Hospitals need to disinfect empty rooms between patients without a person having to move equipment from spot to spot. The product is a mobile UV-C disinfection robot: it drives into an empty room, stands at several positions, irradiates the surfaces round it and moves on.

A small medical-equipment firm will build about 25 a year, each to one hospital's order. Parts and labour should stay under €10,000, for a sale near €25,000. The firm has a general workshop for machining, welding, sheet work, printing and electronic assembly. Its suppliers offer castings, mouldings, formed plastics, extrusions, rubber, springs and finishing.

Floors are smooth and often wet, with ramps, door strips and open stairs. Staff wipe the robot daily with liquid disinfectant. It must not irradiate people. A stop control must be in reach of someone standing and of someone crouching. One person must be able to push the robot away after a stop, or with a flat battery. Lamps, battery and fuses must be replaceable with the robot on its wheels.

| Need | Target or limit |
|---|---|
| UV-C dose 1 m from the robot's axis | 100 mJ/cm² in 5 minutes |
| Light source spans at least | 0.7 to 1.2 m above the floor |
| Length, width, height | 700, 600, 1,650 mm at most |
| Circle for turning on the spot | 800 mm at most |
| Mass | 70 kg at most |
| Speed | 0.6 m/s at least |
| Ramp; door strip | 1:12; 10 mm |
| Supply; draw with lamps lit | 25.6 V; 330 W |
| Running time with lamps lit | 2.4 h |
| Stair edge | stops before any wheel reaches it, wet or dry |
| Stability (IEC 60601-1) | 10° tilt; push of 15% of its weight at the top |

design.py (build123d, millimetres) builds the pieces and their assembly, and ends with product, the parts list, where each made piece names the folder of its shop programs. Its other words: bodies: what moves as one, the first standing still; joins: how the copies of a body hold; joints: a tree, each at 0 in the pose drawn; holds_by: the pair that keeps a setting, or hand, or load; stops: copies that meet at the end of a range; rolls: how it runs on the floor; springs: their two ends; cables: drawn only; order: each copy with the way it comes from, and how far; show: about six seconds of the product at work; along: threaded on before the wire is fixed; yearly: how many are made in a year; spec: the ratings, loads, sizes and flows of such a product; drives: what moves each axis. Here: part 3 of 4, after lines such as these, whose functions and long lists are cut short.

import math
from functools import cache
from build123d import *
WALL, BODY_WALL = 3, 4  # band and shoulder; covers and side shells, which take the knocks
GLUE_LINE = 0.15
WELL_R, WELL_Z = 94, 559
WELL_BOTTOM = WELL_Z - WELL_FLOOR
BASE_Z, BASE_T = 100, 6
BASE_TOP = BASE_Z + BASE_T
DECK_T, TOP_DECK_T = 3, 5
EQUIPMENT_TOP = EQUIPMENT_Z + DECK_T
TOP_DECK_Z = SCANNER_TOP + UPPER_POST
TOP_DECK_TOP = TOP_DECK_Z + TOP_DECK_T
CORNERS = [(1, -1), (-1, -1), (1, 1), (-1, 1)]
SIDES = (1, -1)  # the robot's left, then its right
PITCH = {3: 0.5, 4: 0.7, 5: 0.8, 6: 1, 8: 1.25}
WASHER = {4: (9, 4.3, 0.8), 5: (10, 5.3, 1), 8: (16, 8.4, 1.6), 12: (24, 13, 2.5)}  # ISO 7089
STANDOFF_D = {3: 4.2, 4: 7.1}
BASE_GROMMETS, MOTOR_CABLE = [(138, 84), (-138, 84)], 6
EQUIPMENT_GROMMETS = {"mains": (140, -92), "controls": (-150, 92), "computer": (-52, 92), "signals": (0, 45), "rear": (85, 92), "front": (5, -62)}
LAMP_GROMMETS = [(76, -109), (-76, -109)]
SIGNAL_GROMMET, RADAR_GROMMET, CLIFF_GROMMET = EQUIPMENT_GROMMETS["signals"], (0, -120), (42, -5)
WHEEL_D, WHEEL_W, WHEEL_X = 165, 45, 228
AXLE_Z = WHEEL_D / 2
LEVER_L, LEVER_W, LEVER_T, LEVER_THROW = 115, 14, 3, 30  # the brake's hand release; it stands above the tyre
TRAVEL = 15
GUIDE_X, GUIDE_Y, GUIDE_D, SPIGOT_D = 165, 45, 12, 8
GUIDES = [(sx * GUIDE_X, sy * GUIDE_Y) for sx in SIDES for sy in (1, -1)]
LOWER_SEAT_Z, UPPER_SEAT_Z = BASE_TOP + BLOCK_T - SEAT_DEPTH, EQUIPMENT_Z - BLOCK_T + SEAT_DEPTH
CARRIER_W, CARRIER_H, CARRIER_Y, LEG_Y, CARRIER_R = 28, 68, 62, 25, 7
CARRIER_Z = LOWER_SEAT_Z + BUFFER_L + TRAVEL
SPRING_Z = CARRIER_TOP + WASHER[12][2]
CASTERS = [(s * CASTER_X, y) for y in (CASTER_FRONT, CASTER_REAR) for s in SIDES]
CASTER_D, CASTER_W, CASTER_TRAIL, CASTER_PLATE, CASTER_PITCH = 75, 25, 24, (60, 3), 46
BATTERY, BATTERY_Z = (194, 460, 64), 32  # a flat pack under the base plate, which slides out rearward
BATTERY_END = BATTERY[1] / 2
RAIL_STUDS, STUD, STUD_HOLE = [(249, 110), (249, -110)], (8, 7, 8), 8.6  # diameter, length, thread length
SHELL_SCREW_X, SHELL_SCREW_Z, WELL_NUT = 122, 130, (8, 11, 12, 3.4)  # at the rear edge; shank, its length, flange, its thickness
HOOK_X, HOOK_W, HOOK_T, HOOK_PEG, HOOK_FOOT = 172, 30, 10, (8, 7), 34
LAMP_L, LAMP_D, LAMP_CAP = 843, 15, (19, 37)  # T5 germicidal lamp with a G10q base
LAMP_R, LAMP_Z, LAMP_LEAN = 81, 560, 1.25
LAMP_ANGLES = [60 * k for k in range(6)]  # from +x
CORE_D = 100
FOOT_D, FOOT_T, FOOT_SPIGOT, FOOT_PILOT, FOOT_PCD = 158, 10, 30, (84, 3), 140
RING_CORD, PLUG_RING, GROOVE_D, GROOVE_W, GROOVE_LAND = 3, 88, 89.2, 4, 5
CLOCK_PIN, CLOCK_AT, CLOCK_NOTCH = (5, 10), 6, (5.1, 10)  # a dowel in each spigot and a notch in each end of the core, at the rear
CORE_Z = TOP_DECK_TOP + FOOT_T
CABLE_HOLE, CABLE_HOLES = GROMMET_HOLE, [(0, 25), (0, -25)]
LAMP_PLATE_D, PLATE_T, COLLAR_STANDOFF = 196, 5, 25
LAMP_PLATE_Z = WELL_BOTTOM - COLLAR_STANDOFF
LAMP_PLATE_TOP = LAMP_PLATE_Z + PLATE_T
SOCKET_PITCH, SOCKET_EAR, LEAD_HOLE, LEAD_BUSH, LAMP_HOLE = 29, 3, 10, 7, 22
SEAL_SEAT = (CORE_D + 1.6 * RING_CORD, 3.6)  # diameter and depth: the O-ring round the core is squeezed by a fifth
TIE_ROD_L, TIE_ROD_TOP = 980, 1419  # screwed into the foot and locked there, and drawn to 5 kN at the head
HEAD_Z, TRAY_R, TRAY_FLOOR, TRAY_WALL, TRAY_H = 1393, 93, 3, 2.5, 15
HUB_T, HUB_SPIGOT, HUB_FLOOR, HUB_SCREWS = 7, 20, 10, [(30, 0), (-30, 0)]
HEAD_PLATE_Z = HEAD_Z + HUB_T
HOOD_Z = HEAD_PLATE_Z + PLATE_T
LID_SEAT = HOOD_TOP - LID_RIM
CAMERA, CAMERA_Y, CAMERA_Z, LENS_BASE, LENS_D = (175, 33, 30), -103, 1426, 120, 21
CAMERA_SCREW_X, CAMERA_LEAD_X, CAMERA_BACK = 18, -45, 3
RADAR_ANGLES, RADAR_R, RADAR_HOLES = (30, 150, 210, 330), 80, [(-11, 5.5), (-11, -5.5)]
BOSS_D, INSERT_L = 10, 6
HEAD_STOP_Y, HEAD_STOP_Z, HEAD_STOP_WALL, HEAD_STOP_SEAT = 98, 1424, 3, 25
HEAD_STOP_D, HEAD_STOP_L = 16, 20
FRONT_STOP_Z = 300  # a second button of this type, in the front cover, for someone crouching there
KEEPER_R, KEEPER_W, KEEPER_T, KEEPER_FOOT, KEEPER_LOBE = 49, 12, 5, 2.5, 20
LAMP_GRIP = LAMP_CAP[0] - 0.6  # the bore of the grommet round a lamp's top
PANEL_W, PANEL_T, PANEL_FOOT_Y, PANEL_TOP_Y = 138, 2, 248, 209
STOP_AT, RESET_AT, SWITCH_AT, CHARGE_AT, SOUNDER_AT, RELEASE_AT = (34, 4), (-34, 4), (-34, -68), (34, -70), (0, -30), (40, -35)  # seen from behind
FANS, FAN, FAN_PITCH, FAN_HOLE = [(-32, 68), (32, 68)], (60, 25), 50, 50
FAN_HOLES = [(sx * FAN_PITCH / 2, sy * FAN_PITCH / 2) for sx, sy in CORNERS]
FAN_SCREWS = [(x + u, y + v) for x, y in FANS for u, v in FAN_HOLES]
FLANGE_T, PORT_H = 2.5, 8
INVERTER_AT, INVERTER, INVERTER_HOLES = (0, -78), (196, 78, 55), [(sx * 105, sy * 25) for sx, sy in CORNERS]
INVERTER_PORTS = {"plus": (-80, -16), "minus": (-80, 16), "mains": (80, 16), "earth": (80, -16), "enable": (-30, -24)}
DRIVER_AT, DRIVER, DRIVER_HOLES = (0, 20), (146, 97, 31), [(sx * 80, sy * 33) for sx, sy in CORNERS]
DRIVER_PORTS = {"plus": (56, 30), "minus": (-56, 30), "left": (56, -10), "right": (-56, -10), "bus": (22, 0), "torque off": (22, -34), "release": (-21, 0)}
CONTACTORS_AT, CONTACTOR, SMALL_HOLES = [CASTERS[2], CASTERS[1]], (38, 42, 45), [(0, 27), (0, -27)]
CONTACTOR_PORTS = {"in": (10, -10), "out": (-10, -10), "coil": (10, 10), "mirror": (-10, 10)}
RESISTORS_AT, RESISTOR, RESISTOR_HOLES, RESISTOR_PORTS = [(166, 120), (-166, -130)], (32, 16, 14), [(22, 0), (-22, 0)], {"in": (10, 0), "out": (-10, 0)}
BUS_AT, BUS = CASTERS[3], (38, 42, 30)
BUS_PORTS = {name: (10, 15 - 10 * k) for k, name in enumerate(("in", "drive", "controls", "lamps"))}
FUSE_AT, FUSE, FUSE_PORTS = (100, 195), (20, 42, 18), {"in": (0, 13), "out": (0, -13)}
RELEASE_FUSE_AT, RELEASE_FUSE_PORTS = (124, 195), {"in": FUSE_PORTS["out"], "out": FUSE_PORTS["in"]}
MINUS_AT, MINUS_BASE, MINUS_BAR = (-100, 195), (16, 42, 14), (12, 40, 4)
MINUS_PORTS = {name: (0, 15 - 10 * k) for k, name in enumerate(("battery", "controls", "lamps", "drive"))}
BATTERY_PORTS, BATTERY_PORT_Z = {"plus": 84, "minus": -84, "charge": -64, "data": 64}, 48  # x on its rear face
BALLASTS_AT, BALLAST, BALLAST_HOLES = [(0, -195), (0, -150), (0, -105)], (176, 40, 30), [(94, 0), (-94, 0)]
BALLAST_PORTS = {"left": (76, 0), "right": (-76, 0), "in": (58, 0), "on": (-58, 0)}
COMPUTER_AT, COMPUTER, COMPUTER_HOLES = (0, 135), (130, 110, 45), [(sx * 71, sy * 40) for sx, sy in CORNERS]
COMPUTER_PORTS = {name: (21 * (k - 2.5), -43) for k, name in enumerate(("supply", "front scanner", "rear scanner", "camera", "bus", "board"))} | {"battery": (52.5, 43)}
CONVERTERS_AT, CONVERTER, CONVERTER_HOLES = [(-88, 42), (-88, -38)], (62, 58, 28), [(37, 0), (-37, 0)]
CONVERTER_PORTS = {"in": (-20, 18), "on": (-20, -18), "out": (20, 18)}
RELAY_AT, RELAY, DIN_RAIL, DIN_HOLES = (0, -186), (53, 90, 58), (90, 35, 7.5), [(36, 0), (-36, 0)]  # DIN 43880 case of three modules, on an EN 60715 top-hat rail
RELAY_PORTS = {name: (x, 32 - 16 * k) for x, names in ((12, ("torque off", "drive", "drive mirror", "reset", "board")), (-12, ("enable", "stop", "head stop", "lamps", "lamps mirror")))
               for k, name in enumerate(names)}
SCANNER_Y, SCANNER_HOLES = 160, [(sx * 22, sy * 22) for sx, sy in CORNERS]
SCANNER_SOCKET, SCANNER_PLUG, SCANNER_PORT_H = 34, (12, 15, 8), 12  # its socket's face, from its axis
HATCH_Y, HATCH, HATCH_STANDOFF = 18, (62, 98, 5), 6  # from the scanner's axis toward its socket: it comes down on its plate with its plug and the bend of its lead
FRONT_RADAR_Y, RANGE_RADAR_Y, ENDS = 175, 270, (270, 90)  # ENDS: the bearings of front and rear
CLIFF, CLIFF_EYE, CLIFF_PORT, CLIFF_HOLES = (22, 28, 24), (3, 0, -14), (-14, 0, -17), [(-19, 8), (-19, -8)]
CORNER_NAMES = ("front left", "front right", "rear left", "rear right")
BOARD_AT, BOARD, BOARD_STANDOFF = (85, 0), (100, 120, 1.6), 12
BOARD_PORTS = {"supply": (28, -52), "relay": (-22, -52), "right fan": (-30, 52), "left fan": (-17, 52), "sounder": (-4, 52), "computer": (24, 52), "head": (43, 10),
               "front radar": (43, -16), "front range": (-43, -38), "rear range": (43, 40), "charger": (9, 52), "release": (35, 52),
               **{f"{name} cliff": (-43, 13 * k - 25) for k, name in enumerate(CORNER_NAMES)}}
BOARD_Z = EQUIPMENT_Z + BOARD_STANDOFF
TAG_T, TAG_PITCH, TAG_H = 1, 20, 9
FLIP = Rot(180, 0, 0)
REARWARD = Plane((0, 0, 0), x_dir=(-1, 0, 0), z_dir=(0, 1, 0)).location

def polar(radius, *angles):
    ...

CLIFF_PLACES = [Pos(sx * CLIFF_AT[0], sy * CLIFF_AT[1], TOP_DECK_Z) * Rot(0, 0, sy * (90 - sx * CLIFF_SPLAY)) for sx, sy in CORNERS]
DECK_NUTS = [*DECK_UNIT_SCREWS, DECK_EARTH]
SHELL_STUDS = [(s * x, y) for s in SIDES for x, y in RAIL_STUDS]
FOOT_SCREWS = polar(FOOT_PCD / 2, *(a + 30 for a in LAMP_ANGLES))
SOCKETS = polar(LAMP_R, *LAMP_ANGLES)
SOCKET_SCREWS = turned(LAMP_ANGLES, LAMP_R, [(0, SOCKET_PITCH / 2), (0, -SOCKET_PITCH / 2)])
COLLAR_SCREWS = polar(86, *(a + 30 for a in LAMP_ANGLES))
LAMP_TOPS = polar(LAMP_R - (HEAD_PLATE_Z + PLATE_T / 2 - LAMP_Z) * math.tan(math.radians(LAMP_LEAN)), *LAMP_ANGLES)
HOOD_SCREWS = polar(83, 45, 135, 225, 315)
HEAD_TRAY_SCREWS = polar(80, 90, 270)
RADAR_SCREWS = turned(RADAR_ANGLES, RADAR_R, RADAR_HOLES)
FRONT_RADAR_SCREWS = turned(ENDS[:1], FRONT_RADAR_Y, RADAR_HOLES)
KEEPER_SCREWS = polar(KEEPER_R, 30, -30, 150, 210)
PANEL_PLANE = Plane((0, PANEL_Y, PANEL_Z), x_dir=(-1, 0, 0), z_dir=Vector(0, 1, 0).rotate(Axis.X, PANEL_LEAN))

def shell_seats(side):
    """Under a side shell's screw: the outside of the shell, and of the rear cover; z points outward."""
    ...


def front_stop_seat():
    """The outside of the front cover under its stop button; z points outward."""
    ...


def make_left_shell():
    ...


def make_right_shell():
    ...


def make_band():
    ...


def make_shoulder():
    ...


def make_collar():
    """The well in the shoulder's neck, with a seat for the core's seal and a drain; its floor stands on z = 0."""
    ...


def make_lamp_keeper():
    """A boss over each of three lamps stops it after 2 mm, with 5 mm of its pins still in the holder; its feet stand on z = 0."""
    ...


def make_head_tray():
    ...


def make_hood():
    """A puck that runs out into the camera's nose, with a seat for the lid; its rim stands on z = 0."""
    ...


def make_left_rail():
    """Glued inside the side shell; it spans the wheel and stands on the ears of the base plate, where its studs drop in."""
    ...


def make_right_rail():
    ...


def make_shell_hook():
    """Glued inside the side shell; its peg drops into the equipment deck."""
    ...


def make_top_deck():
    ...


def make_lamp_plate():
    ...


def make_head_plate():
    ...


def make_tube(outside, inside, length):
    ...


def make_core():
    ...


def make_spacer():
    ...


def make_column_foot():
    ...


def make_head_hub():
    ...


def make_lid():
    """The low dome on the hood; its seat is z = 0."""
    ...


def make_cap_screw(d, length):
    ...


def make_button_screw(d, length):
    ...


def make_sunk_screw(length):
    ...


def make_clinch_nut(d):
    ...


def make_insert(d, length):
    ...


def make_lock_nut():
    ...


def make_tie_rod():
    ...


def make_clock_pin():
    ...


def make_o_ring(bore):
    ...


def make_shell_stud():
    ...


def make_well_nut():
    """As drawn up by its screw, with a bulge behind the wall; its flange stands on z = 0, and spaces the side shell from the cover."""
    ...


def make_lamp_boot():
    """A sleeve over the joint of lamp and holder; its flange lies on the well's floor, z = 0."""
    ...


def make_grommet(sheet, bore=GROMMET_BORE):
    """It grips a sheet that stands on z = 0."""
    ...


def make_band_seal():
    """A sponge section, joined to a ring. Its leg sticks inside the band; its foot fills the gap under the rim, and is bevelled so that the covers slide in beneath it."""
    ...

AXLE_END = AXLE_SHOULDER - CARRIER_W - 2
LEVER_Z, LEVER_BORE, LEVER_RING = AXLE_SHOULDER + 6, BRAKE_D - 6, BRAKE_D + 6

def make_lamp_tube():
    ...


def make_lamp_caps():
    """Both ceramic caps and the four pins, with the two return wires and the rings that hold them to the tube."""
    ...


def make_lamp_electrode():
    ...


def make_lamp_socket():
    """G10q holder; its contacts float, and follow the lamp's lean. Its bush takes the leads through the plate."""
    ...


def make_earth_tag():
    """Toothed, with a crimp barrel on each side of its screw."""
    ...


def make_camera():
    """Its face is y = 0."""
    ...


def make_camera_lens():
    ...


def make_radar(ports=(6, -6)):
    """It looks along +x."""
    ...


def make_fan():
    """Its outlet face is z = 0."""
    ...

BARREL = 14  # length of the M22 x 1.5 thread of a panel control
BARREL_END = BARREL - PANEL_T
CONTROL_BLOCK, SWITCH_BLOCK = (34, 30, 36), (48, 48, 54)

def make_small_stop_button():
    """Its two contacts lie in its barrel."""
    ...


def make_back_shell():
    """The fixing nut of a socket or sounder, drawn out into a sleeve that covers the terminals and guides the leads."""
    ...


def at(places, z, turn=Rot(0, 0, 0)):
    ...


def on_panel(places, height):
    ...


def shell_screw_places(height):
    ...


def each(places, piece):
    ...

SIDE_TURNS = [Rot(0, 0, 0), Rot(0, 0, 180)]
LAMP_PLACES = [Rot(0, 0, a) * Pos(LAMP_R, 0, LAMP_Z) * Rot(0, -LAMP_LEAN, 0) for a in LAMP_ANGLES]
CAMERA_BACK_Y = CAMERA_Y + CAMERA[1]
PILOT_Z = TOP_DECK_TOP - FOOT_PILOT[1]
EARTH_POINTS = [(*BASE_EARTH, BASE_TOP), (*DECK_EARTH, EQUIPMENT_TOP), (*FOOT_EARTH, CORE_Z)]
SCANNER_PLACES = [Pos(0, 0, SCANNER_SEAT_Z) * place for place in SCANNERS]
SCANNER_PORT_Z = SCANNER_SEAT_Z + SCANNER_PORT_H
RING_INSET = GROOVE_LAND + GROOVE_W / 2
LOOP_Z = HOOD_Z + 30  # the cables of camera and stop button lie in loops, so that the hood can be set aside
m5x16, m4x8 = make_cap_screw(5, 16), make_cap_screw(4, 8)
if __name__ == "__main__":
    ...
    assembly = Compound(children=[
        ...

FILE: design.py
        *each(on_panel([CHARGE_AT, SOUNDER_AT], 0), make_back_shell()),  # Back shell
        *each(on_panel(FANS, 0), make_fan()),  # Fan
        *each(on_panel(FAN_SCREWS, PANEL_T), make_button_screw(4, 20)),  # Fan screw
        Pos(0, 0, TOP_DECK_Z) * make_top_deck(),  # Top deck-1
        *each(at([*LAMP_GROMMETS, RADAR_GROMMET], TOP_DECK_Z), make_grommet(TOP_DECK_T)),  # Top grommet
        *each(at(FOOT_SCREWS, TOP_DECK_Z, FLIP), make_clinch_nut(6)),  # Foot nut
        Pos(0, 0, 0) * make_band(),  # Band-1
        Pos(0, 0, 0) * make_band_seal(),  # Band seal-1
        Pos(0, 0, TOP_DECK_TOP) * make_column_foot(),  # Column foot-1
        *each(at(CABLE_HOLES, PILOT_Z), make_grommet(FOOT_T + FOOT_PILOT[1])),  # Foot grommet
        Pos(0, 0, TIE_ROD_TOP) * make_tie_rod(),  # Tie rod-1
        *each([Pos(0, 0, PILOT_Z) * FLIP, Pos(0, 0, HOOD_Z)], make_tube(*WASHER[8])),  # Tie washer
        *each([Pos(0, 0, PILOT_Z - WASHER[8][2]) * FLIP, Pos(0, 0, HOOD_Z + WASHER[8][2])], make_lock_nut()),  # Tie nut
        *each([Pos(point) for point in EARTH_POINTS], make_earth_tag()),  # Earth tag
        *each([Pos(x, y, z + TAG_T) for x, y, z in EARTH_POINTS], m4x8),  # Earth screw
        *each(at(FOOT_SCREWS, CORE_Z), make_spacer()),  # Spacer
        Pos(0, 0, LAMP_PLATE_Z) * make_lamp_plate(),  # Lamp plate-1
        *each(at(COLLAR_SCREWS, LAMP_PLATE_Z), make_tube(STANDOFF_D[4], 4, COLLAR_STANDOFF)),  # Collar standoff
        *each([Rot(0, 0, a) * Pos(LAMP_R, 0, LAMP_PLATE_TOP) for a in LAMP_ANGLES], make_lamp_socket()),  # Lamp socket
        *each(at(SOCKET_SCREWS, LAMP_PLATE_TOP + SOCKET_EAR), make_cap_screw(3, 8)),  # Socket screw
        *each(at(FOOT_SCREWS, LAMP_PLATE_TOP), make_cap_screw(6, 90)),  # Foot screw
        Pos(0, 0, CORE_Z) * make_core(),  # Core-1
        *each([Pos(0, 0, CORE_Z + FOOT_SPIGOT - RING_INSET), Pos(0, 0, HEAD_Z - HUB_SPIGOT + RING_INSET)], make_o_ring(PLUG_RING)),  # Spigot ring
        *each([Pos(0, CORE_D / 2 - CLOCK_PIN[1] - 0.3, z) * REARWARD for z in (CORE_Z + CLOCK_AT, HEAD_Z - CLOCK_AT)], make_clock_pin()),  # Clock pin
        Pos(0, 0, 0) * make_shoulder(),  # Shoulder-1
        Pos(0, 0, WELL_BOTTOM) * make_collar(),  # Collar-1
        Pos(0, 0, WELL_Z - SEAL_SEAT[1] + RING_CORD / 2) * make_o_ring(CORE_D),  # Core seal-1
        *each(at(SOCKETS, WELL_Z), make_lamp_boot()),  # Lamp boot
        *each(at(COLLAR_SCREWS, WELL_Z), make_tube(*WASHER[4])),  # Sealing washer
        *each(at(COLLAR_SCREWS, WELL_Z + WASHER[4][2]), make_button_screw(4, 20)),  # Collar screw
        Pos(0, 0, HEAD_Z) * make_head_hub(),  # Head hub-1
        Pos(0, 0, HEAD_PLATE_Z) * make_head_plate(),  # Head plate-1
        *each(at(HUB_SCREWS, HOOD_Z), m5x16),  # Hub screw
        *each(at(CABLE_HOLES, HEAD_PLATE_Z - HUB_FLOOR), make_grommet(HUB_FLOOR + PLATE_T)),  # Hub grommet
        *each(at(LAMP_TOPS, HEAD_PLATE_Z), make_grommet(PLATE_T, LAMP_GRIP)),  # Lamp grommet
        *each([Rot(0, 0, a) * Pos(RADAR_R, 0, HOOD_Z) for a in RADAR_ANGLES] + [Rot(0, 0, ENDS[0]) * Pos(FRONT_RADAR_Y, 0, TOP_DECK_TOP)], make_radar()),  # Presence radar
        *each(at(RADAR_SCREWS, HOOD_Z + FLANGE_T) + at(FRONT_RADAR_SCREWS, TOP_DECK_TOP + FLANGE_T), make_cap_screw(3, 8)),  # Radar screw
        Pos(0, 0, HEAD_Z) * make_head_tray(),  # Head tray-1
        *each(at(HEAD_TRAY_SCREWS, HEAD_Z, FLIP), make_sunk_screw(12)),  # Head tray screw
        *each(LAMP_PLACES, make_lamp_tube()),  # Lamp tube
        *each(LAMP_PLACES, make_lamp_caps()),  # Lamp caps
        *each([place * end for place in LAMP_PLACES for end in (Pos(0, 0, LAMP_CAP[1]), Pos(0, 0, LAMP_L - LAMP_CAP[1]) * FLIP)], make_lamp_electrode()),  # Lamp electrode
        *each([turn * Pos(0, 0, HOOD_Z) for turn in SIDE_TURNS], make_lamp_keeper()),  # Lamp keeper
        *each(at(KEEPER_SCREWS, HOOD_Z + KEEPER_FOOT + KEEPER_T), make_cap_screw(3, 12)),  # Keeper screw
        Pos(0, 0, HOOD_Z) * make_hood(),  # Hood-1
        *each([Pos(0, HEAD_STOP_Y, HEAD_STOP_Z) * REARWARD, front_stop_seat().location], make_small_stop_button()),  # Small stop button
        *each([Pos(0, HEAD_STOP_Y - HEAD_STOP_WALL, HEAD_STOP_Z) * REARWARD * FLIP, front_stop_seat().offset(-BODY_WALL - GLUE_LINE).location * FLIP], make_tube(22, HEAD_STOP_D, 5)),  # Small stop ring
        Pos(0, 0, HOOD_Z + LID_SEAT) * make_lid(),  # Lid-1
        *each(at(HOOD_SCREWS, HOOD_Z, FLIP), make_insert(3, INSERT_L)),  # Hood insert
        *each(at(HOOD_SCREWS, HEAD_Z, FLIP), make_sunk_screw(18)),  # Hood screw
        Pos(0, CAMERA_Y, CAMERA_Z) * make_camera(),  # Stereo camera-1
        *each([Pos(s * LENS_BASE / 2, CAMERA_Y + 4, CAMERA_Z) * Rot(90, 0, 0) for s in SIDES], make_camera_lens()),  # Camera lens
        *each([Pos(s * CAMERA_SCREW_X, CAMERA_BACK_Y + CAMERA_BACK, CAMERA_Z) * Rot(-90, 0, 0) for s in SIDES], make_cap_screw(3, 8)),  # Camera screw
        Pos(0, 0, 0) * make_left_shell(),  # Left shell-1
        Pos(0, 0, 0) * make_right_shell(),  # Right shell-1
        Pos(0, 0, 0) * make_left_rail(),  # Left rail-1
        Pos(0, 0, 0) * make_right_rail(),  # Right rail-1
        *each(SIDE_TURNS, make_shell_hook()),  # Shell hook
        *each(at(SHELL_STUDS, BASE_TOP, FLIP), make_insert(5, 10)),  # Rail insert
        *each(at(SHELL_STUDS, BASE_TOP, FLIP), make_shell_stud()),  # Shell stud
        *each([shell_seats(s)[1].location for s in SIDES], make_well_nut()),  # Well nut
        *each(shell_screw_places(WASHER[4][2]), make_button_screw(4, 20)),  # Shell screw
    ])


# ================================================================ product
def copies(name, last, first=1):
    return [f"{name}-{k}" for k in range(first, last + 1)]


def made(folder, material, finish, **more):
    return {"folder": folder, "material": material, "finish": finish, **more}


def bought(name, finish, material, grams, **more):
    return {"bought": name, "finish": finish, "material": material, "grams": grams, **more}


def thread(d, start, end, male=False, pitch=None):
    return {"male": male, "d": d, "pitch": pitch or PITCH[d], "from": list(start), "to": list(end)}


def put(names, way=(0, 0, 1), travel=40):
    return {"put": [names] if isinstance(names, str) else names, "from": list(way), "travel": travel}


def group(name, *steps):
    return {"group": name, "steps": list(steps)}


def pairs(names, others, how):
    return [[a, b, how] for a, b in zip(names, [others] * len(names) if isinstance(others, str) else others)]


WHITE, PAINTED, BLACK, ALUMINIUM = "#eeeeec plastic", "#eeeeec paint", "#17161a plastic", "aluminium"
SHEET_ALU, BAR_ALU, PROFILE_ALU = "aluminium 5052-H32", "aluminium 6061-T6", "aluminium 6063-T6"
MOTOR = "brushless hub servo motor 6.5 inch 24 V 150 W, direct drive, with Hall sensors, 1024 line encoder, two 6003-2RS bearings and a spring-applied brake 5 N m 10 W with a latching, monitored hand release"
CASTER = "swivel castor 75 mm, 100 mm high, ball bearing, with a soft non-marking polyurethane tread"
LAMP = "UV-C lamp T5 G10q 843 mm 36 W 254 nm"
BUS_BAR = "four-way bus bar 60 A on an insulating base"
STEREO = "stereo depth camera 175 mm, USB 3, 5 V 2 W"
BARREL_THREAD = [thread(22, (0, 0, 0), (0, 0, -BARREL), True, 1.5)]
NUT_THREAD = [thread(22, (0, 0, 0), (0, 0, -BARREL), False, 1.5)]
BELOW, BEHIND, AHEAD = (0, 0, -1), tuple(PANEL_PLANE.z_dir), tuple(-PANEL_PLANE.z_dir)
SIDE_NAMES = ("left", "right")


def motor_fixed(k):
    return [f"Motor axle-{k}", f"Motor stator-{k}", f"Motor encoder-{k}", f"Motor brake-{k}", *copies("Motor bearing inner ring", 2 * k, 2 * k - 1)]


def motor_turning(k):
    return [f"Motor shell-{k}", f"Motor cover-{k}", f"Motor magnets-{k}", f"Motor yoke-{k}", f"Motor brake disc-{k}", f"Tyre-{k}", *copies("Motor bearing outer ring", 2 * k, 2 * k - 1)]


def bushes(k):
    return copies("Bush", 2 * k, 2 * k - 1) + copies("Bush", 2 * k + 4, 2 * k + 3)


def wheel_unit(k):
    """The carrier goes down its guides alone; the motor follows from below, where its cable hangs free."""
    side = SIDE_NAMES[k - 1]
    return [group(f"{side} carrier", {"put": [f"Carrier-{k}"]}, put(bushes(k)[:2]), put(bushes(k)[2:], BELOW)), put(f"@{side} carrier", travel=200),
            put([*motor_fixed(k), *motor_turning(k), f"Motor brake lever-{k}"], BELOW, 200), put(f"Axle cap-{k}", BELOW, 90), put(copies("Clamp screw", 2 * k, 2 * k - 1), BELOW, 90)]


def scanner_unit(k):
    """In through the open body, where it is plugged in, then up through its hatch."""
    way_out = [[0, 0, -53], [0, -190, 0]] if k == 1 else [[0, 0, -58], [0, 26, 0], [-260, 0, 0]]
    return [group(f"scanner {k}", {"put": [f"Scanner plate-{k}"]}, put(f"Hatch gasket-{k}"), put(f"Laser scanner-{k}"), put(copies("Scanner screw", 4 * k, 4 * k - 3), BELOW)),
            {"put": [f"@scanner {k}"], "path": way_out}, put(copies("Hatch screw", 4 * k, 4 * k - 3), BELOW, 20)]


def side_shell(k):
    side, inward = SIDE_NAMES[k - 1], (-SIDES[k - 1], 0, 0)
    return [group(f"{side} rail", {"put": [f"{side.title()} rail-1"]}, *[put(copies(name, 2 * k, 2 * k - 1), BELOW, 20) for name in ("Rail insert", "Shell stud")]),
            group(f"{side} shell", {"put": [f"{side.title()} shell-1"]}, put(f"@{side} rail", inward, 200), put(f"Shell hook-{k}", inward, 200)),
            {"put": [f"@{side} shell"], "path": [[0, 0, HOOK_PEG[1] + 1], [SIDES[k - 1] * 200, 0, 0]]},
            *[put(name, shell_seats(SIDES[k - 1])[0].z_dir) for name in (f"Cover washer-{k + 8}", f"Shell screw-{k}")]]


def cable(d, colour, *corners, start="chassis"):
    """Straight runs between the corners, with bends of three diameters' radius."""
    points = [Vector(c) for c in corners]
    ways = [(b - a).normalized() for a, b in zip(points, points[1:])]
    through = [(points[0], ways[0])]
    for corner, before, after in zip(points[1:], ways, ways[1:]):
        setback = 3.2 * d * math.tan(math.radians(before.get_angle(after)) / 2)
        through += [(corner - before * setback, before), (corner + after * setback, after)]
    through.append((points[-1], ways[-1]))
    return {"d": d, "finish": f"{colour} rubber", "through": [[start if k == 0 else "chassis", [round(v, 1) for v in p], [round(v, 3) for v in way]] for k, (p, way) in enumerate(through)]}


def twin_lead(first, *corners):
    """A red and a black wire side by side, from a plug on the board to a part on the rear panel."""
    *run, last = [Vector(corner) for corner in corners]
    return [cable(1.2, colour, Vector(first) + (s, s, 0), *[corner + (s, s, s) for corner in run], last + (s, 0, s)) for colour, s in (("red", 0.6), ("black", -0.6))]


def sockets(place, top, ports):
    return {name: (place[0] + x, place[1] + y, top + PORT_H) for name, (x, y) in ports.items()}


def rise(port, z):
    """Up from a socket to the level z."""
    return [port, (*port[:2], z)]


def drop(port, z):
    return rise(port, z)[::-1]


def behind_panel(place, dx=0, dy=0, depth=CONTROL_BLOCK[2]):
    return PANEL_PLANE.from_local_coords((place[0] + dx, place[1] + dy, -depth))


def switch_lead(dx):
    """Up from a terminal on top of the main switch."""
    return [behind_panel(SWITCH_AT, dx, SWITCH_BLOCK[1] / 2 + up, 47) for up in (0, 26)]


def radar_lead(angle, side):
    """A straight lead-out from one of a radar's two sockets."""
    return [Vector(RADAR_R - reach, 6 * side, HOOD_Z + 17).rotate(Axis.Z, angle) for reach in (7, 22)]


def battery_lead(port, x, z, dx=0):
    """Rearward from one of the battery's sockets, then up past the base plate's edge."""
    low = BATTERY_Z + BATTERY_PORT_Z
    return [(BATTERY_PORTS[port] + dx, BATTERY_END + PORT_H, low), (x + dx, 262, low), (x + dx, 262, z)]


def beside(port, dx=0, dy=0):
    """A second lead in the same plug or terminal."""
    return port[0] + dx, port[1] + dy, port[2]


def range_lead(end, z):
    """Inward from the socket of a range radar, then up."""
    return [(0, end * (RANGE_RADAR_Y - 7), BASE_TOP + 17), (0, end * 244, BASE_TOP + 17), (0, end * 244, z)]


def lead_out(place, port, way):
    """Straight out from the socket of a part that stands at this place."""
    return [(place * Pos(Vector(port) + Vector(way) * k)).position for k in (0, 1)]


def scanner_lead(k, hole, z, *loop):
    """Up through both decks, and in a slack loop to the plug, so that it follows the scanner down through the hatch."""
    plug = lead_out(SCANNER_PLACES[k], (0, SCANNER_SOCKET + SCANNER_PLUG[1], SCANNER_PORT_H), (0, 30, 0))
    return [(*hole, z), (*hole, SCANNER_PORT_Z + 9), *[(x, y, SCANNER_PORT_Z) for x, y in loop], *plug[::-1]]


def cliff_lead(k):
    """Along the underside of the top deck, above the scanners' plane, and down to its own plug on the board."""
    start, port = lead_out(CLIFF_PLACES[k], CLIFF_PORT, (-30, 0, 0)), board[f"{CORNER_NAMES[k]} cliff"]
    hole = [middle + 3 * s for middle, s in zip(CLIFF_GROMMET, CORNERS[k])]
    return [*start, (*hole, start[0].Z), (*hole, 340), *drop(port, 296)]


def release_lead(dx, dy):
    """Straight out from a terminal of the brake release switch."""
    return [behind_panel(RELEASE_AT, dx, dy, CONTROL_BLOCK[2] + out) for out in (0, 28)]


release_fuse = sockets(RELEASE_FUSE_AT, BASE_TOP + FUSE[2], RELEASE_FUSE_PORTS)
fuse = sockets(FUSE_AT, BASE_TOP + FUSE[2], FUSE_PORTS)
bus = sockets(BUS_AT, BASE_TOP + BUS[2], BUS_PORTS)
minus = sockets(MINUS_AT, BASE_TOP + MINUS_BASE[2] + MINUS_BAR[2], MINUS_PORTS)
drive_contactor, lamp_contactor = (sockets(place, BASE_TOP + CONTACTOR[2], CONTACTOR_PORTS) for place in CONTACTORS_AT)
driver = sockets(DRIVER_AT, BASE_TOP + DRIVER[2], DRIVER_PORTS)
inverter = sockets(INVERTER_AT, BASE_TOP + INVERTER[2], INVERTER_PORTS)
ballasts = [sockets(place, EQUIPMENT_TOP + BALLAST[2], BALLAST_PORTS) for place in BALLASTS_AT]
converters = [sockets(place, EQUIPMENT_TOP + CONVERTER[2], CONVERTER_PORTS) for place in CONVERTERS_AT]
computer = sockets(COMPUTER_AT, BASE_TOP + COMPUTER[2], COMPUTER_PORTS)
relay = sockets(RELAY_AT, BASE_TOP + DIN_RAIL[2] + RELAY[2], RELAY_PORTS)
board = sockets(BOARD_AT, BOARD_Z, BOARD_PORTS)
resistors = [sockets(place, BASE_TOP + RESISTOR[2], RESISTOR_PORTS) for place in RESISTORS_AT]
earth = [[(x + s * TAG_PITCH / 2, y, z + TAG_H) for s in SIDES] for x, y, z in EARTH_POINTS]
lamps = [(x, y, LAMP_PLATE_TOP - LEAD_BUSH) for x, y in SOCKETS]
head_stop_run = [(*relay["head stop"][:2], 240), (-28, 45, 240), (-5.5, 45, 240), (-5.5, 45, 400), (-3, 25, 432), (-3, 25, LOOP_Z + 6),
                 *[(*place, LOOP_Z + 6) for place in polar(42, 180, 240, 300)], (24, 4, HEAD_STOP_Z + 4), (14, 40, HEAD_STOP_Z + 4), (0, 62, HEAD_STOP_Z)]

# Rails:
#   25.6 V, 40 A: battery > 40 A fuse > main switch > fused distribution block, 6 mm2. The charge socket goes to the battery's own fused port, 10 A, 1.5 mm2.
#   Return: servo driver, inverter and converters > minus bar > battery, each as thick as its feed.
#   Drive, 25.6 V, 30 A fuse, 4 mm2: block > drive contactor > servo driver > each hub motor (phases, brake, Hall sensors and encoder in one cable).
#   Lamps, 25.6 V, 11 A, 15 A fuse, 2.5 mm2: block > lamp contactor > inverter > 230 V, 1.1 A, 30 mA trip, three cores > three ballasts > six lamp sockets, four cores each.
#   A resistor across each contactor charges the capacitors behind it before it closes; it passes 3.5 W at most, which neither lights a lamp nor lifts a brake.
#   Controls, 25.6 V, 2 A, 7.5 A fuse, 1.5 mm2: block > both converters.
#   Brake release, 25.6 V, 0.8 A, 2 A fuse, 1 mm2: tapped ahead of the main switch > release switch > the servo driver's release input > both brakes.
#   12 V, 2.7 A: first converter > computer, with USB to the stereo camera, both laser scanners and the control board, CAN to the servo driver,
#     and RS-485 to the battery, which reports its current and state of charge.
#   12 V, 1.4 A, 2 A fuse: second converter > control board > both fans, the sounder, the safety relay, both coils, and 5 V, 0.9 A for the radars and cliff sensors.
#   Earth: inverter > base plate > equipment deck > column foot, each on a screw of its own. Foot and hub are bare, and bond the core.
# Stop: the buttons on head, rear panel and front cover lie in series in both channels of the safety relay. It cuts the drives twice (contactor, torque off input)
#   and the lamps twice (contactor, enable input), and the brakes fall in. One mirror contact of each contactor lies in its reset loop, the other goes to the board.
# People: the lamps burn only while the robot stands braked at a disinfection position, where the presence radars see a still room. Four look out from the head, and
#   one ahead through the shoulder, where the camera shadows the others. Their contacts lie in series with the lamp contactor's coil; their logic lines go to
#   the board, which drops the inverter's enable input until it is reset, as it does when the link to the operator's tablet is lost.
# Floor: four cliff sensors look down through the band at spots 320 to each side and 618 ahead and astern: 70 outside the tyres, and 405 or more before any caster.
#   Each has its own plug and input. On the board, the two at the leading end switch the drive contactor's coil and the torque off input in series, past the microcontroller.
#   From 0.7 m/s the brakes alone then stop the robot in 190 mm, or 220 on a wet floor (friction 0.3), with 100 ms of delay counted. It can back away after that.
#   At each end a range radar, with its own plug and input, looks through the cover 120 over the floor, and halts travel that way.
# Charging: the plug opens a contact in the charge socket that lies in the safety relay's supply, so drives and lamps stay off until it is pulled and reset is pressed.
# Pushing: the release switch on the rear panel lifts both brakes, also after a stop or with the main switch off; its second contact lies in the safety relay's supply too.
#   With a dead battery, a lever on each brake, behind the side shell, does the same, and its switch bars the servo driver.
# While the lamps burn, the fans draw air in under the skirt, past inverter, computer and ballasts, and blow it out at the top of the rear panel.
CABLES = [
    cable(6, "red", *battery_lead("plus", 84, 162), *drop(fuse["in"], 162)),
    cable(6, "red", *rise(fuse["out"], 211), *switch_lead(-12)[::-1]),
    cable(6, "red", *switch_lead(12), (20, 183, 211), *drop(bus["in"], 211)),
    cable(6, "black", *battery_lead("minus", -84, 162), *drop(minus["battery"], 162)),
    *[cable(3, colour, *battery_lead("charge", -75, 130, dx), (dx - 66, 206 + dx, 158), behind_panel(CHARGE_AT, dx, depth=66 - dx), behind_panel(CHARGE_AT, dx, depth=BARREL_END))
      for colour, dx in (("red", 1.7), ("black", -1.7))],
    cable(5, "red", *rise(bus["drive"], 200), (-100, 160, 200), (130, 160, 200), *drop(drive_contactor["in"], 200)),
    cable(5, "red", *rise(drive_contactor["out"], 190), (90, 150, 190), *drop(driver["plus"], 190)),
    cable(5, "black", *rise(minus["drive"], 158), (-82, 140, 158), (-82, 85, 172), *drop(driver["minus"], 172)),
    cable(4, "red", *rise(bus["lamps"], 186), (-128, 100, 186), (-134, -170, 186), *drop(lamp_contactor["in"], 186)),
    cable(4, "red", *rise(lamp_contactor["out"], 196), (-80, -190, 196), *drop(inverter["plus"], 196)),
    cable(4, "black", *rise(minus["lamps"], 192), (-88, 140, 192), *drop(inverter["minus"], 192)),
    *[cable(2, "red", *rise(resistor[pole], 178), (resistor[pole][0] + dx, (resistor[pole][1] + contactor[pole][1]) / 2, 178), *drop(beside(contactor[pole], dx), 178))
      for resistor, contactor in zip(resistors, (drive_contactor, lamp_contactor)) for pole, dx in (("in", -4.5), ("out", 4.5))],
    *[cable(MOTOR_CABLE, "black", (s * (WHEEL_X + AXLE_END + 6), 0, AXLE_Z), (s * 126, 0, AXLE_Z), (s * 110, 42, 52), (*place, 52), (*place, 176), *drop(driver[side], 176),
            start=f"{side} carrier") for s, side, place in zip(SIDES, SIDE_NAMES, BASE_GROMMETS)],
    *[cable(3, colour, *rise(port, z), (-150 + dx, 92 + dx, z), (-150 + dx, 92 + dx, 318), *drop(beside(converters[0]["in"], dx), 318))
      for colour, port, dx, z in (("red", bus["controls"], -4, 208), ("black", minus["controls"], 4, 220))],
    cable(4, "grey", *rise(converters[0]["on"], 312), *drop(converters[1]["in"], 312)),
    cable(4, "grey", *rise(converters[0]["out"], 320), *drop(computer["supply"], 320)),
    cable(4, "grey", *rise(converters[1]["out"], 314), *drop(board["supply"], 314)),
    cable(5, "yellow", *rise(relay["board"], 236), (8, -66, 236), (8, -66, 300), *drop(board["relay"], 300)),
    cable(3.5, "yellow", *rise(relay["stop"], 233), (-38, -100, 233), (-38, 200, 233), behind_panel(STOP_AT, depth=48), behind_panel(STOP_AT)),
    cable(3.5, "yellow", *rise(beside(relay["stop"], -4.5), 193), (-75, -246, 193), (-75, -246, 225), (75, -246, 225), (75, -246, FRONT_STOP_Z - 3),
          *[front_stop_seat().offset(-HEAD_STOP_L - out).origin for out in (20, 0)]),  # slack, so that the front cover can be set aside
    cable(3.5, "yellow", *rise(relay["reset"], 228), (38, -170, 233), (38, 200, 233), behind_panel(RESET_AT, depth=48), behind_panel(RESET_AT)),
    *[cable(2.5, "yellow", beside(relay["head stop"], s, s), *[Vector(corner) + (s, s, s) for corner in head_stop_run], (s, HEAD_STOP_Y - HEAD_STOP_L, HEAD_STOP_Z + s))
      for s in SIDES],  # one for each channel
    *[cable(3, "yellow", *rise(relay[name], z), (x - 40, -110, z), (x, 60, z), (x + 14, 150, z), *drop(drive_contactor[port], z))
      for name, port, x, z in (("drive", "coil", 124, 212), ("drive mirror", "mirror", 118, 218))],
    *[cable(3, "yellow", *rise(relay[name], z), *drop(lamp_contactor[port], z)) for name, port, z in (("lamps", "coil", 208), ("lamps mirror", "mirror", 215))],
    cable(3, "yellow", *rise(relay["torque off"], 205), *drop(driver["torque off"], 205)),
    cable(3, "yellow", *rise(relay["enable"], 205), *drop(inverter["enable"], 205)),
    cable(3.5, "blue", *rise(computer["bus"], 195), *drop(driver["bus"], 195)),
    cable(3, "blue", *rise(board["computer"], 300), (89, 88, 300), (89, 88, 206), *drop(computer["board"], 206)),
    cable(3, "blue", *battery_lead("data", 75, 172), (75, 212, 172), *drop(computer["battery"], 172)),
    cable(4, "blue", *rise(computer["front scanner"], 212), *scanner_lead(0, (-2.7, 40.2), 212, (-50, 10), (-115, 10), (-115, -50), (-25, -55))),
    cable(4, "blue", *rise(computer["rear scanner"], 220), *scanner_lead(1, (-2.7, 49.8), 220, (-50, 55), (-120, 45), (-120, 100), (-79, 120))),
    cable(4, "blue", *rise(computer["camera"], 212), (2.7, 49.8, 212), (2.7, 49.8, 400), (3, 25, 432), (3, 25, LOOP_Z),
          *[(*place, LOOP_Z) for place in polar(55, 0, 50, 100, 150, 195)], (CAMERA_LEAD_X, -50, CAMERA_Z), (CAMERA_LEAD_X, CAMERA_BACK_Y, CAMERA_Z)),
    cable(3, "grey", *rise(board["head"], 326), (5.5, 45, 326), (5.5, 45, 385), (18, 0, 405), (*CABLE_HOLES[1], 425), (*CABLE_HOLES[1], HOOD_Z + 17), *radar_lead(330, -1)[::-1]),
    *[cable(3, "grey", *radar_lead(a, 1), *radar_lead(b, -1)[::-1]) for a, b in ((330, 30), (30, 150), (150, 210))],
    cable(3, "grey", *rise(board["front radar"], 332), (2.7, 40.2, 332), (2.7, 40.2, 376), (0, -60, 424), (*RADAR_GROMMET, 424),
          (*RADAR_GROMMET, TOP_DECK_TOP + 17), (0, 7 - FRONT_RADAR_Y, TOP_DECK_TOP + 17)),
    *[cable(2.5, "grey", *cliff_lead(k)) for k in range(len(CORNERS))],
    cable(2.5, "grey", *range_lead(-1, 200), (0, -145, 200), (0, -120, 224), (4, -58, 224), (4, -58, 290), *drop(board["front range"], 290)),
    cable(2.5, "grey", *range_lead(1, 176), (0, 195, 176), (85, 98, 176), (85, 98, 312), *drop(board["rear range"], 312)),
    cable(2.5, "yellow", *[behind_panel(CHARGE_AT, 0, 2.7, depth) for depth in (BARREL_END, 50)], (-34, 195, 182), (80, 95, 182), (80, 95, 316), *drop(board["charger"], 316)),

    cable(2.5, "yellow", *release_lead(8, 7), (-25, 178, 192), (20, 150, 192), (90, 115, 198), (90, 94, 198), (90, 94, 306), *drop(board["release"], 306)),
    cable(2.5, "red", *rise(beside(fuse["out"], 4.5), 146), *drop(release_fuse["in"], 146)),
    cable(2.5, "red", *rise(release_fuse["out"], 199), *release_lead(-8, 7)[::-1]),
    cable(2.5, "red", *release_lead(-8, -7), (-21, 170, 187), *drop(driver["release"], 187)),
    *twin_lead(*rise(board["left fan"], 290), (68, 210, 290), behind_panel(FANS[0], -25, -17, 40), behind_panel(FANS[0], -25, -17, FAN[1])),
    *twin_lead(*rise(board["right fan"], 284), (50, 200, 280), (-57, 200, 280), behind_panel(FANS[1], 25, -17, 45), behind_panel(FANS[1], 25, -17, FAN[1])),
    *twin_lead(*rise(board["sounder"], 292), (82, 88, 292), (82, 88, 224), (0, 190, 224), behind_panel(SOUNDER_AT, depth=44), behind_panel(SOUNDER_AT, depth=BARREL_END)),
    cable(3, "green", *rise(inverter["earth"], 186), *drop(earth[0][0], 186)),
    cable(3, "green", *rise(earth[0][1], 170), (146, -88, 170), (146, -88, 290), *drop(earth[1][0], 290)),
    cable(3, "green", *rise(earth[1][1], 335), (70.5, -105.5, 335), (70.5, -105.5, 468), (55, -90, 490), *drop(earth[2][0], 490)),
    cable(5, "white", *rise(inverter["mains"], 200), (*EQUIPMENT_GROMMETS["mains"], 200), (*EQUIPMENT_GROMMETS["mains"], 320), (76, -84, 320), *drop(ballasts[2]["in"], 320)),
    cable(5, "white", *rise(ballasts[2]["on"], 315), *drop(ballasts[1]["on"], 315)),
    cable(5, "white", *rise(ballasts[1]["in"], 315), *drop(ballasts[0]["in"], 315)),
    *[lead for s, side, (far, middle, near) in zip(SIDES, SIDE_NAMES, ((1, 0, 5), (2, 3, 4))) for lead in (
        cable(4, "white", *rise(ballasts[2][side], 478), (s * 110, -20, 478), (s * 90, 60, 478), *drop(lamps[far], 478)),
        cable(4, "white", *rise(ballasts[1][side], 314), (s * 72, -112, 314), (s * 72, -112, 502), *drop(lamps[near], 502)),
        cable(4, "white", *rise(ballasts[0][side], 328), (s * 80, -112, 328), (s * 80, -112, 494), (s * 96, -50, 494), *drop(lamps[middle], 494)))],
]

product = {
    "name": "UV-C disinfection robot",
    "yearly": 25,
    "pieces": {
        "Front cover": made("front_cover", "ASA", BLACK),
        "Rear cover": made("rear_cover", "ASA", BLACK),
        "Left shell": made("left_shell", "ASA", WHITE),
        "Right shell": made("right_shell", "ASA", WHITE),
        "Band": made("band", "PC", "#201d1a plastic"),
        "Shoulder": made("shoulder", "ASA", WHITE),
        "Collar": made("collar", "ASA", PAINTED),
        "Hood": made("hood", "ASA", PAINTED),
        "Lid": made("lid", "ASA", PAINTED),
        "Head tray": made("head_tray", "ASA", PAINTED),
        "Left rail": made("left_rail", "ASA", WHITE),
        "Right rail": made("right_rail", "ASA", WHITE),
        "Shell hook": made("shell_hook", "ASA", WHITE),
        "Front lug": made("front_lug", "ASA", BLACK),
        "Rear lug": made("rear_lug", "ASA", BLACK),
        "Cover bracket": made("cover_bracket", "ASA", BLACK),
        "Window frame": made("window_frame", "ASA", BLACK),
        "Base plate": made("base_plate", "mild steel S235", "black paint"),
        "Equipment deck": made("equipment_deck", SHEET_ALU, ALUMINIUM),
        "Scanner deck": made("scanner_deck", SHEET_ALU, ALUMINIUM),
        "Top deck": made("top_deck", SHEET_ALU, ALUMINIUM),
        "Scanner plate": made("scanner_plate", SHEET_ALU, ALUMINIUM),
        "Lamp keeper": made("lamp_keeper", "ASA", WHITE),
        "Lamp plate": made("lamp_plate", SHEET_ALU, ALUMINIUM),
        "Head plate": made("head_plate", SHEET_ALU, ALUMINIUM),
        "Rear panel": made("rear_panel", SHEET_ALU, "dark grey paint"),
        "Battery tray": made("battery_tray", "steel DC01", "zinc steel"),
        "Battery strap": made("battery_strap", "steel DC01", "zinc steel"),
        "Battery pad": made("battery_pad", "foam", "black rubber"),
        "Hatch gasket": made("hatch_gasket", "foam", "black rubber"),
        "Window gasket": made("window_gasket", "foam", "black rubber"),
        "Lower post": made("lower_post", PROFILE_ALU, ALUMINIUM),
        "Upper post": made("upper_post", PROFILE_ALU, ALUMINIUM),
        "Core": made("core", PROFILE_ALU, "polished aluminium"),
        "Spacer": made("spacer", BAR_ALU, ALUMINIUM),
        "Buffer": made("buffer", "rubber NR", "black rubber"),
        "Bump stop": made("bump_stop", "rubber NR", "black rubber"),
        "Spring": made("spring", "spring steel", "blackened steel"),
        "Guide": made("guide", "hardened shaft steel", "steel"),
        "Guide block": made("guide_block", BAR_ALU, ALUMINIUM),
        "Carrier": made("carrier", BAR_ALU, ALUMINIUM),
        "Axle cap": made("axle_cap", BAR_ALU, ALUMINIUM),
        "Column foot": made("column_foot", BAR_ALU, ALUMINIUM),
        "Head hub": made("head_hub", BAR_ALU, ALUMINIUM),
        "Control board": made("control_board", "FR4", "green plastic"),
        "Motor axle": bought(MOTOR, "steel", "steel", 140),
        "Motor stator": bought(MOTOR, "copper", "steel", 1300),
        "Motor encoder": bought(MOTOR, "green plastic", "FR4", 20),
        "Motor bearing inner ring": bought(MOTOR, "steel", "steel", 14),
        "Motor bearing outer ring": bought(MOTOR, "steel", "steel", 26),
        "Motor magnets": bought(MOTOR, "nickel", "steel", 190),
        "Motor yoke": bought(MOTOR, "steel", "steel", 285),
        "Motor shell": bought(MOTOR, "black paint", "aluminium", 615),
        "Motor cover": bought(MOTOR, "black paint", "aluminium", 180),
        "Motor brake": bought(MOTOR, "zinc steel", "steel", 520),
        "Motor brake disc": bought(MOTOR, "blackened steel", "steel", 60),
        "Motor brake lever": bought(MOTOR, "#c8201a paint", "steel", 80),
        "Tyre": bought(MOTOR, "dark grey rubber", "rubber", 400),
        "Caster plate": bought(CASTER, "zinc steel", "steel", 160),
        "Caster fork": bought(CASTER, "zinc steel", "steel", 150),
        "Caster wheel": bought(CASTER, "grey plastic", "PA6", 130),
        "Bush": bought("linear ball bearing LM12UU 12 x 21 x 30, sealed", "steel", "steel", 42),
        "Battery": bought("LiFePO4 battery 25.6 V 40 Ah flat pack with protection board (BMS), thermistor, keyed sockets, RS-485 gauge and fused charge port", "#27508c plastic", "ABS", 9200),
        "Inverter": bought("sine wave inverter 24 V to 230 V 400 W, enclosed, with overload cut-out, 30 mA residual-current trip, enable input and earth terminal", "#3c6fb0 paint", "aluminium", 1400),
        "Motor driver": bought("two-channel brushless servo driver 24 V 15 A, 30 A peak, CAN, with safe torque off input, two brake outputs and a brake release input", "black paint", "aluminium", 480),
        "Contactor": bought("DC contactor 50 A with two mirror contacts, coil 12 V 3 W with suppressor", "black plastic", "PA6-GF30", 220),
        "Precharge resistor": bought("aluminium-clad resistor 47 ohm 25 W", "aluminium", "aluminium", 16),
        "Distribution block": bought("fused distribution block 60 A with mini blade fuses of 30 A, 15 A and 7.5 A", "grey plastic", "PA6", 110),
        "Minus bar": bought(BUS_BAR, "brass", "brass", 28),
        "Minus bar base": bought(BUS_BAR, "black plastic", "PA6", 14),
        "Fuse holder": bought("MIDI fuse holder with 40 A fuse", "#b02a20 plastic", "PA6", 45),
        "Release fuse holder": bought("blade fuse holder with 2 A fuse", "grey plastic", "PA6", 25),
        "Ballast": bought("twin-lamp electronic ballast 230 V 2 x 36 W, enclosed", "white paint", "steel", 360),
        "Computer": bought("fanless embedded computer 12 V 25 W with Wi-Fi, USB 3, RS-485 and CAN", "dark grey paint", "aluminium", 950),
        "Converter": bought("DC-DC converter 24 V to 12 V 60 W, potted", "aluminium", "aluminium", 260),
        "Safety relay": bought("two-channel safety relay 12 V 2 W with four safety contacts and feedback loop, DIN rail", "#e8c010 plastic", "PA6", 230),
        "Earth tag": bought("toothed two-way earth tag M4, tinned", "nickel", "brass", 3),
        "DIN rail": bought("top-hat rail 35 x 7.5, 90 long", "zinc steel", "steel", 30),
        "Laser scanner": bought("360 degree laser scanner 905 nm, USB, 5 V 2 W", "black plastic", "PC", 190, threads=[thread(3, (x, y, 0), (x, y, 7)) for x, y in SCANNER_HOLES]),
        "Stereo camera": bought(STEREO, "#141414 plastic", "aluminium", 160, threads=[thread(3, (s * CAMERA_SCREW_X, CAMERA[1], 0), (s * CAMERA_SCREW_X, CAMERA[1] - 7, 0)) for s in SIDES]),
        "Camera lens": bought(STEREO, "#39402a plastic", "glass", 3),
        "Presence radar": bought("24 GHz presence radar sensor with logic output and fail-open relay contact, 150 degree field, 9 m, 5 V 0.4 W, cased", "grey plastic", "ABS", 12),
        "Range radar": bought("60 GHz distance sensor with fail-open switching output, 120 degree field, 0.1 to 3 m, 5 V 0.5 W, cased", "dark grey plastic", "ABS", 12),
        "Cliff sensor": bought("infrared time-of-flight distance sensor, 2 degree beam, 250 Hz, with a logic output that is high from 200 to 770 mm, 5 V 0.35 W, cased", "black plastic", "ABS", 12),
        "Small stop button": bought("emergency stop switch, mushroom head 40 mm, 16 mm barrel, two opening contacts 24 V 1 A, 11 N", "#c8201a plastic", "PA6", 22,
                                    threads=[thread(HEAD_STOP_D, (0, 0, 0), (0, 0, -HEAD_STOP_L), True, 1)]),
        "Small stop ring": bought("M16 x 1 locking ring", "dark grey plastic", "PA6", 1, threads=[thread(HEAD_STOP_D, (0, 0, 0), (0, 0, 5), False, 1)]),
        "Lamp boot": bought("silicone sealing sleeve for a G10q lamp holder", "white rubber", "silicone", 3),
        "Shell stud": bought("locating pin 8 mm with tapered nose, M5", "steel", "steel", 4, threads=[thread(5, (0, 0, 0), (0, 0, -STUD[2]), True)]),
        "Well nut": bought("rubber well nut M4 for an 8 mm hole", "black rubber", "rubber EPDM", 2, threads=[thread(4, (0, 0, WELL_NUT[3]), (0, 0, -WELL_NUT[1]))]),
        "Fan": bought("fan 60 x 25 mm 12 V 1.5 W with M4 inserts", "black plastic", "PBT-GF30", 60, threads=[thread(4, (x, y, 0), (x, y, -FAN[1])) for x, y in FAN_HOLES]),
        "Stop button": bought("emergency stop mushroom head 40 mm, 22 mm barrel", "#c8201a plastic", "PA6", 35, threads=BARREL_THREAD),
        "Reset button": bought("flush push button head, 22 mm barrel", "#2050b0 plastic", "PA6", 18, threads=BARREL_THREAD),
        "Brake release knob": bought("two-position selector head, 22 mm barrel", "grey plastic", "PA6", 22, threads=BARREL_THREAD),
        "Contact block": bought("two-contact switch block 24 V 6 A with M22 fixing nut", "dark grey plastic", "PA6", 35, threads=NUT_THREAD),
        "Main switch knob": bought("rotary isolator handle, 22 mm barrel", "black plastic", "PA6", 30, threads=BARREL_THREAD),
        "Main switch": bought("battery isolator switch 48 V 50 A with M22 fixing nut", "dark grey plastic", "PA6", 150, threads=NUT_THREAD),
        "Charge socket": bought("keyed charging socket 30 V 15 A with a break contact that the plug opens, 22 mm barrel", "nickel", "zinc", 30, threads=BARREL_THREAD),
        "Sounder": bought("panel sounder 12 V 0.3 W, 22 mm barrel", "black plastic", "PA6", 15, threads=BARREL_THREAD),
        "Back shell": bought("M22 fixing nut with strain-relief sleeve", "dark grey plastic", "PA6", 20, threads=NUT_THREAD),
        "Lamp tube": bought(LAMP, "clear", "glass", 75),
        "Lamp caps": bought(LAMP, "#f0eee4 plastic", "ceramic", 45),
        "Lamp electrode": bought(LAMP, "#55524a paint", "steel", 1),
        "Lamp socket": bought("ceramic lamp holder G10q 600 V 2 A", "#f0eee4 plastic", "ceramic", 20),
        "Band seal": bought("self-adhesive EPDM sponge L-section 6 x 11, 1.5 m", "black rubber", "foam", 25),
        "Seam tape": bought("self-adhesive EPDM foam tape 4 x 2, 115 long", "black rubber", "foam", 0.2),
        "Base grommet": bought("slit strain-relief grommet for a 6 mm cable and a 24 mm hole in 6 mm plate", "black rubber", "rubber EPDM", 5),
        "Deck grommet": bought("grommet for a 24 mm hole in 3 mm plate", "black rubber", "rubber EPDM", 2),
        "Top grommet": bought("grommet for a 24 mm hole in 5 mm plate", "black rubber", "rubber EPDM", 2),
        "Foot grommet": bought("sleeve grommet for a 24 mm hole in a 13 mm wall", "black rubber", "rubber EPDM", 3),
        "Hub grommet": bought("sleeve grommet for a 24 mm hole in a 15 mm wall", "black rubber", "rubber EPDM", 3),
        "Lamp grommet": bought("silicone grommet for a 24 mm hole in 5 mm plate", "white rubber", "silicone", 2),
        **{name: {"bought": size} for size, names in {
            "ISO4762 M3x8": ("Board screw", "Scanner screw", "Socket screw", "Radar screw", "Camera screw", "Sensor screw"), "ISO4762 M3x12": ("Keeper screw",),
            "ISO4762 M4x8": ("Base unit screw", "Deck unit screw", "Earth screw"),
            "ISO4762 M5x16": ("Base screw", "Post screw", "Deck screw", "Hub screw"),
            "ISO4762 M5x20": ("Tray screw",), "ISO4762 M6x30": ("Clamp screw",), "ISO4762 M6x90": ("Foot screw",),
            "ISO7380 M4x12": ("Cover screw", "Bracket screw", "Strap screw", "Panel foot screw"), "ISO7380 M4x8": ("Hatch screw",),
            "ISO7380 M4x20": ("Fan screw", "Collar screw", "Shell screw"), "ISO7380 M6x10": ("Caster screw",),
            "ISO10642 M3x12": ("Head tray screw", "Panel top screw"), "ISO10642 M3x18": ("Hood screw",),
            "CLINCH M3": ("Panel top nut",), "CLINCH M4": ("Deck nut", "Band nut", "Strap nut", "Panel foot nut"), "CLINCH M6": ("Foot nut",),
            f"ORING {PLUG_RING}x{RING_CORD}": ("Spigot ring",), f"ORING {CORE_D}x{RING_CORD}": ("Core seal",), f"ISO2338 {CLOCK_PIN[0]}x{CLOCK_PIN[1]}": ("Clock pin",),
            f"STANDOFF M3x{BOARD_STANDOFF}": ("Board standoff",), f"STANDOFF M4x{COLLAR_STANDOFF}": ("Collar standoff",), f"STANDOFF M4x{HATCH_STANDOFF}": ("Hatch standoff",),
            f"INSERT M3x{INSERT_L}": ("Hood insert",), "INSERT M4x8": ("Bracket insert",), "INSERT M5x10": ("Rail insert",),
            "ISO7089 M4": ("Cover washer",), "NYLON M4": ("Sealing washer",),
            f"ROD M8x{TIE_ROD_L}": ("Tie rod",), "ISO7089 M8": ("Tie washer",), "ISO7089 M12": ("Spring seat",), "ISO7040 M8": ("Tie nut",)}.items() for name in names},
    },
    "bodies": {
        "chassis": ["Base plate-1"],
        **{f"{side} carrier": [f"Carrier-{k}", f"Axle cap-{k}", *copies("Clamp screw", 2 * k, 2 * k - 1), *bushes(k), *copies("Spring seat", 2 * k, 2 * k - 1), *motor_fixed(k)] for k, side in enumerate(SIDE_NAMES, 1)},
        **{f"{side} wheel": motor_turning(k) for k, side in enumerate(SIDE_NAMES, 1)},
        **{f"{side} brake lever": [f"Motor brake lever-{k}"] for k, side in enumerate(SIDE_NAMES, 1)},
        **{f"{name} fork": [f"Caster fork-{k}"] for k, name in enumerate(CORNER_NAMES, 1)},
        **{f"{name} caster wheel": [f"Caster wheel-{k}"] for k, name in enumerate(CORNER_NAMES, 1)},
    },
    "joins": [  # screws into metal are set with medium threadlocker, which is not listed
        # Not so the screws that pass through or go into PC, ASA or ABS, or an insert in these: they go in dry, with a nylon locking patch,
        # and are drawn to 0.4 N m (M4) or 0.12 N m (M3) over the patch's drag.
        *pairs(bushes(1), "Carrier-1", "glue"), *pairs(bushes(2), "Carrier-2", "glue"),
        *pairs(copies("Buffer", 4), copies("Guide", 4), "press"), *pairs(copies("Bump stop", 4), copies("Guide", 4), "press"),
        *pairs(copies("Deck nut", len(DECK_NUTS)) + copies("Board standoff", 4), "Equipment deck-1", "press"),
        *pairs(copies("Band nut", 4) + copies("Foot nut", 6), "Top deck-1", "press"), *pairs(copies("Collar standoff", 6), "Lamp plate-1", "press"),
        *pairs(copies("Strap nut", 2), "Battery tray-1", "press"), *pairs(copies("Hatch standoff", 8), "Scanner deck-1", "press"),
        *pairs(copies("Panel foot nut", 2) + copies("Panel top nut", 2), "Rear panel-1", "press"),
        *pairs(copies("Clock pin", 2), ["Column foot-1", "Head hub-1"], "press"), *pairs(copies("Well nut", 2), "Rear cover-1", "press"), *pairs(copies("Lamp boot", 6), "Collar-1", "press"),
        # Each spigot's O-ring is stretched into its groove, and the core's is squeezed into its seat.
        *pairs([*copies("Spigot ring", 2), "Core seal-1"], ["Column foot-1", "Head hub-1", "Collar-1"], "press"),
        *pairs(copies("Hood insert", 4), "Hood-1", "press"), *pairs(copies("Rail insert", 4), ["Left rail-1"] * 2 + ["Right rail-1"] * 2, "press"),
        *pairs(copies("Bracket insert", 8), copies("Cover bracket", 2) * 4, "press"),
        *pairs(copies("Lamp caps", 6), copies("Lamp socket", 6), "press"),  # the pins plug into spring contacts, and pull out by hand
        ["Safety relay-1", "DIN rail-1", "snap"], ["Battery pad-1", "Battery strap-1", "glue"],
        # Gaskets and sealing strips are self-adhesive.
        ["Band seal-1", "Band-1", "glue"], ["Window gasket-1", "Rear panel-1", "glue"], *pairs(copies("Hatch gasket", 2), copies("Scanner plate", 2), "glue"),
        *pairs(copies("Seam tape", 2), ["Front cover-1", "Rear cover-1"], "glue"),
        # Methacrylate adhesive joins all the ASA pieces.
        ["Collar-1", "Shoulder-1", "glue"], ["Lid-1", "Hood-1", "glue"], ["Front lug-1", "Front cover-1", "glue"], *pairs(["Rear lug-1", "Window frame-1"], "Rear cover-1", "glue"),
        *pairs(["Left rail-1", "Shell hook-1"], "Left shell-1", "glue"), *pairs(["Right rail-1", "Shell hook-2"], "Right shell-1", "glue"),
    ],
    "joints": [
        *[{"name": f"{side} suspension", "type": "slide", "on": "chassis", "moves": f"{side} carrier", "at": [s * GUIDE_X, 0, CARRIER_Z + CARRIER_H / 2], "axis": [0, 0, 1],
           "range": [-TRAVEL, TRAVEL], "holds_by": "load"} for s, side in zip(SIDES, SIDE_NAMES)],  # the springs press the wheel on the floor, which sets the joint
        *[{"name": f"{side} wheel", "type": "hinge", "on": f"{side} carrier", "moves": f"{side} wheel", "at": [s * WHEEL_X, 0, AXLE_Z], "axis": [1, 0, 0]} for s, side in zip(SIDES, SIDE_NAMES)],
        *[{"name": f"{side} brake release", "type": "hinge", "on": f"{side} carrier", "moves": f"{side} brake lever", "at": [s * (WHEEL_X + LEVER_Z + LEVER_T / 2), 0, AXLE_Z], "axis": [s, 0, 0],
           "range": [0, LEVER_THROW], "holds_by": [f"Motor brake lever-{k}", f"Motor brake-{k}"]} for k, (s, side) in enumerate(zip(SIDES, SIDE_NAMES), 1)],
        *[{"name": f"{name} swivel", "type": "hinge", "on": "chassis", "moves": f"{name} fork", "at": [x, y, BASE_Z - 12], "axis": [0, 0, 1]} for (x, y), name in zip(CASTERS, CORNER_NAMES)],
        *[{"name": f"{name} caster", "type": "hinge", "on": f"{name} fork", "moves": f"{name} caster wheel", "at": [x, y + CASTER_TRAIL, CASTER_D / 2], "axis": [1, 0, 0]}
          for (x, y), name in zip(CASTERS, CORNER_NAMES)],
    ],
    "stops": [{"joint": f"{side} suspension", "at": end, "between": [copy, f"{pad}-{2 * k - 1}"]} for k, side in enumerate(SIDE_NAMES, 1)
              for end, copy, pad in ((TRAVEL, f"Spring seat-{2 * k - 1}", "Bump stop"), (-TRAVEL, f"Carrier-{k}", "Buffer"))],
    "springs": [{"copy": f"Spring-{k + 1}", "from": [f"{SIDE_NAMES[k // 2]} carrier", [x, y, SPRING_Z]], "to": ["chassis", [x, y, UPPER_SEAT_Z]]} for k, (x, y) in enumerate(GUIDES)],
    "drives": [{"joint": f"{side} wheel", "by": [f"Motor stator-{k}", f"Motor magnets-{k}"], "rated": 5, "peak": 12, "speed": 486, "brake": True} for k, side in enumerate(SIDE_NAMES, 1)],
    "rolls": {"along": [0, -1, 0], "wheels": [*[[f"{side} wheel", f"Tyre-{k}"] for k, side in enumerate(SIDE_NAMES, 1)],
                                              *[[f"{name} caster", f"Caster wheel-{k}"] for k, name in enumerate(CORNER_NAMES, 1)]]},
    "cables": CABLES,
    # Service, with the robot on its wheels: each side shell lifts off after one screw at its rear edge, and each cover slides away after two.
    # The rear cover carries no wiring, and the front one only its stop button, on a slack lead.
    # Fuses, relay and scanners are then in reach: a scanner is lowered through its hatch with its lead, and unplugged below the deck.
    # The battery is unplugged, and slides out rearward after its strap. The lamps draw out upward after hood and keepers.
    "order": [
        {"put": ["Base plate-1"]}, put(copies("Base grommet", 2)),
        *[put([f"Caster {part}-{k}" for part in ("plate", "fork", "wheel")], BELOW) for k in range(1, 5)], put(copies("Caster screw", 16), BELOW, 110),
        put(copies("Guide block", 2)), put(copies("Guide", 4)), put(copies("Base screw", 4), BELOW, 110), put(copies("Buffer", 4), travel=150), *wheel_unit(1), *wheel_unit(2),
        put(copies("Spring seat", 4), travel=100), put(copies("Spring", 4), travel=100), put(copies("Bump stop", 4), travel=100), put(copies("Guide block", 4, 3)),
        group("tray", {"put": ["Battery tray-1"]}, put(copies("Strap nut", 2), (0, -1, 0), 480)),
        put(copies("Lower post", 4), travel=160), put("@tray", BELOW, 110), put(copies("Tray screw", 4), BELOW, 110),
        group("safety relay", {"put": ["DIN rail-1"]}, put("Safety relay-1")), put("@safety relay", travel=160),
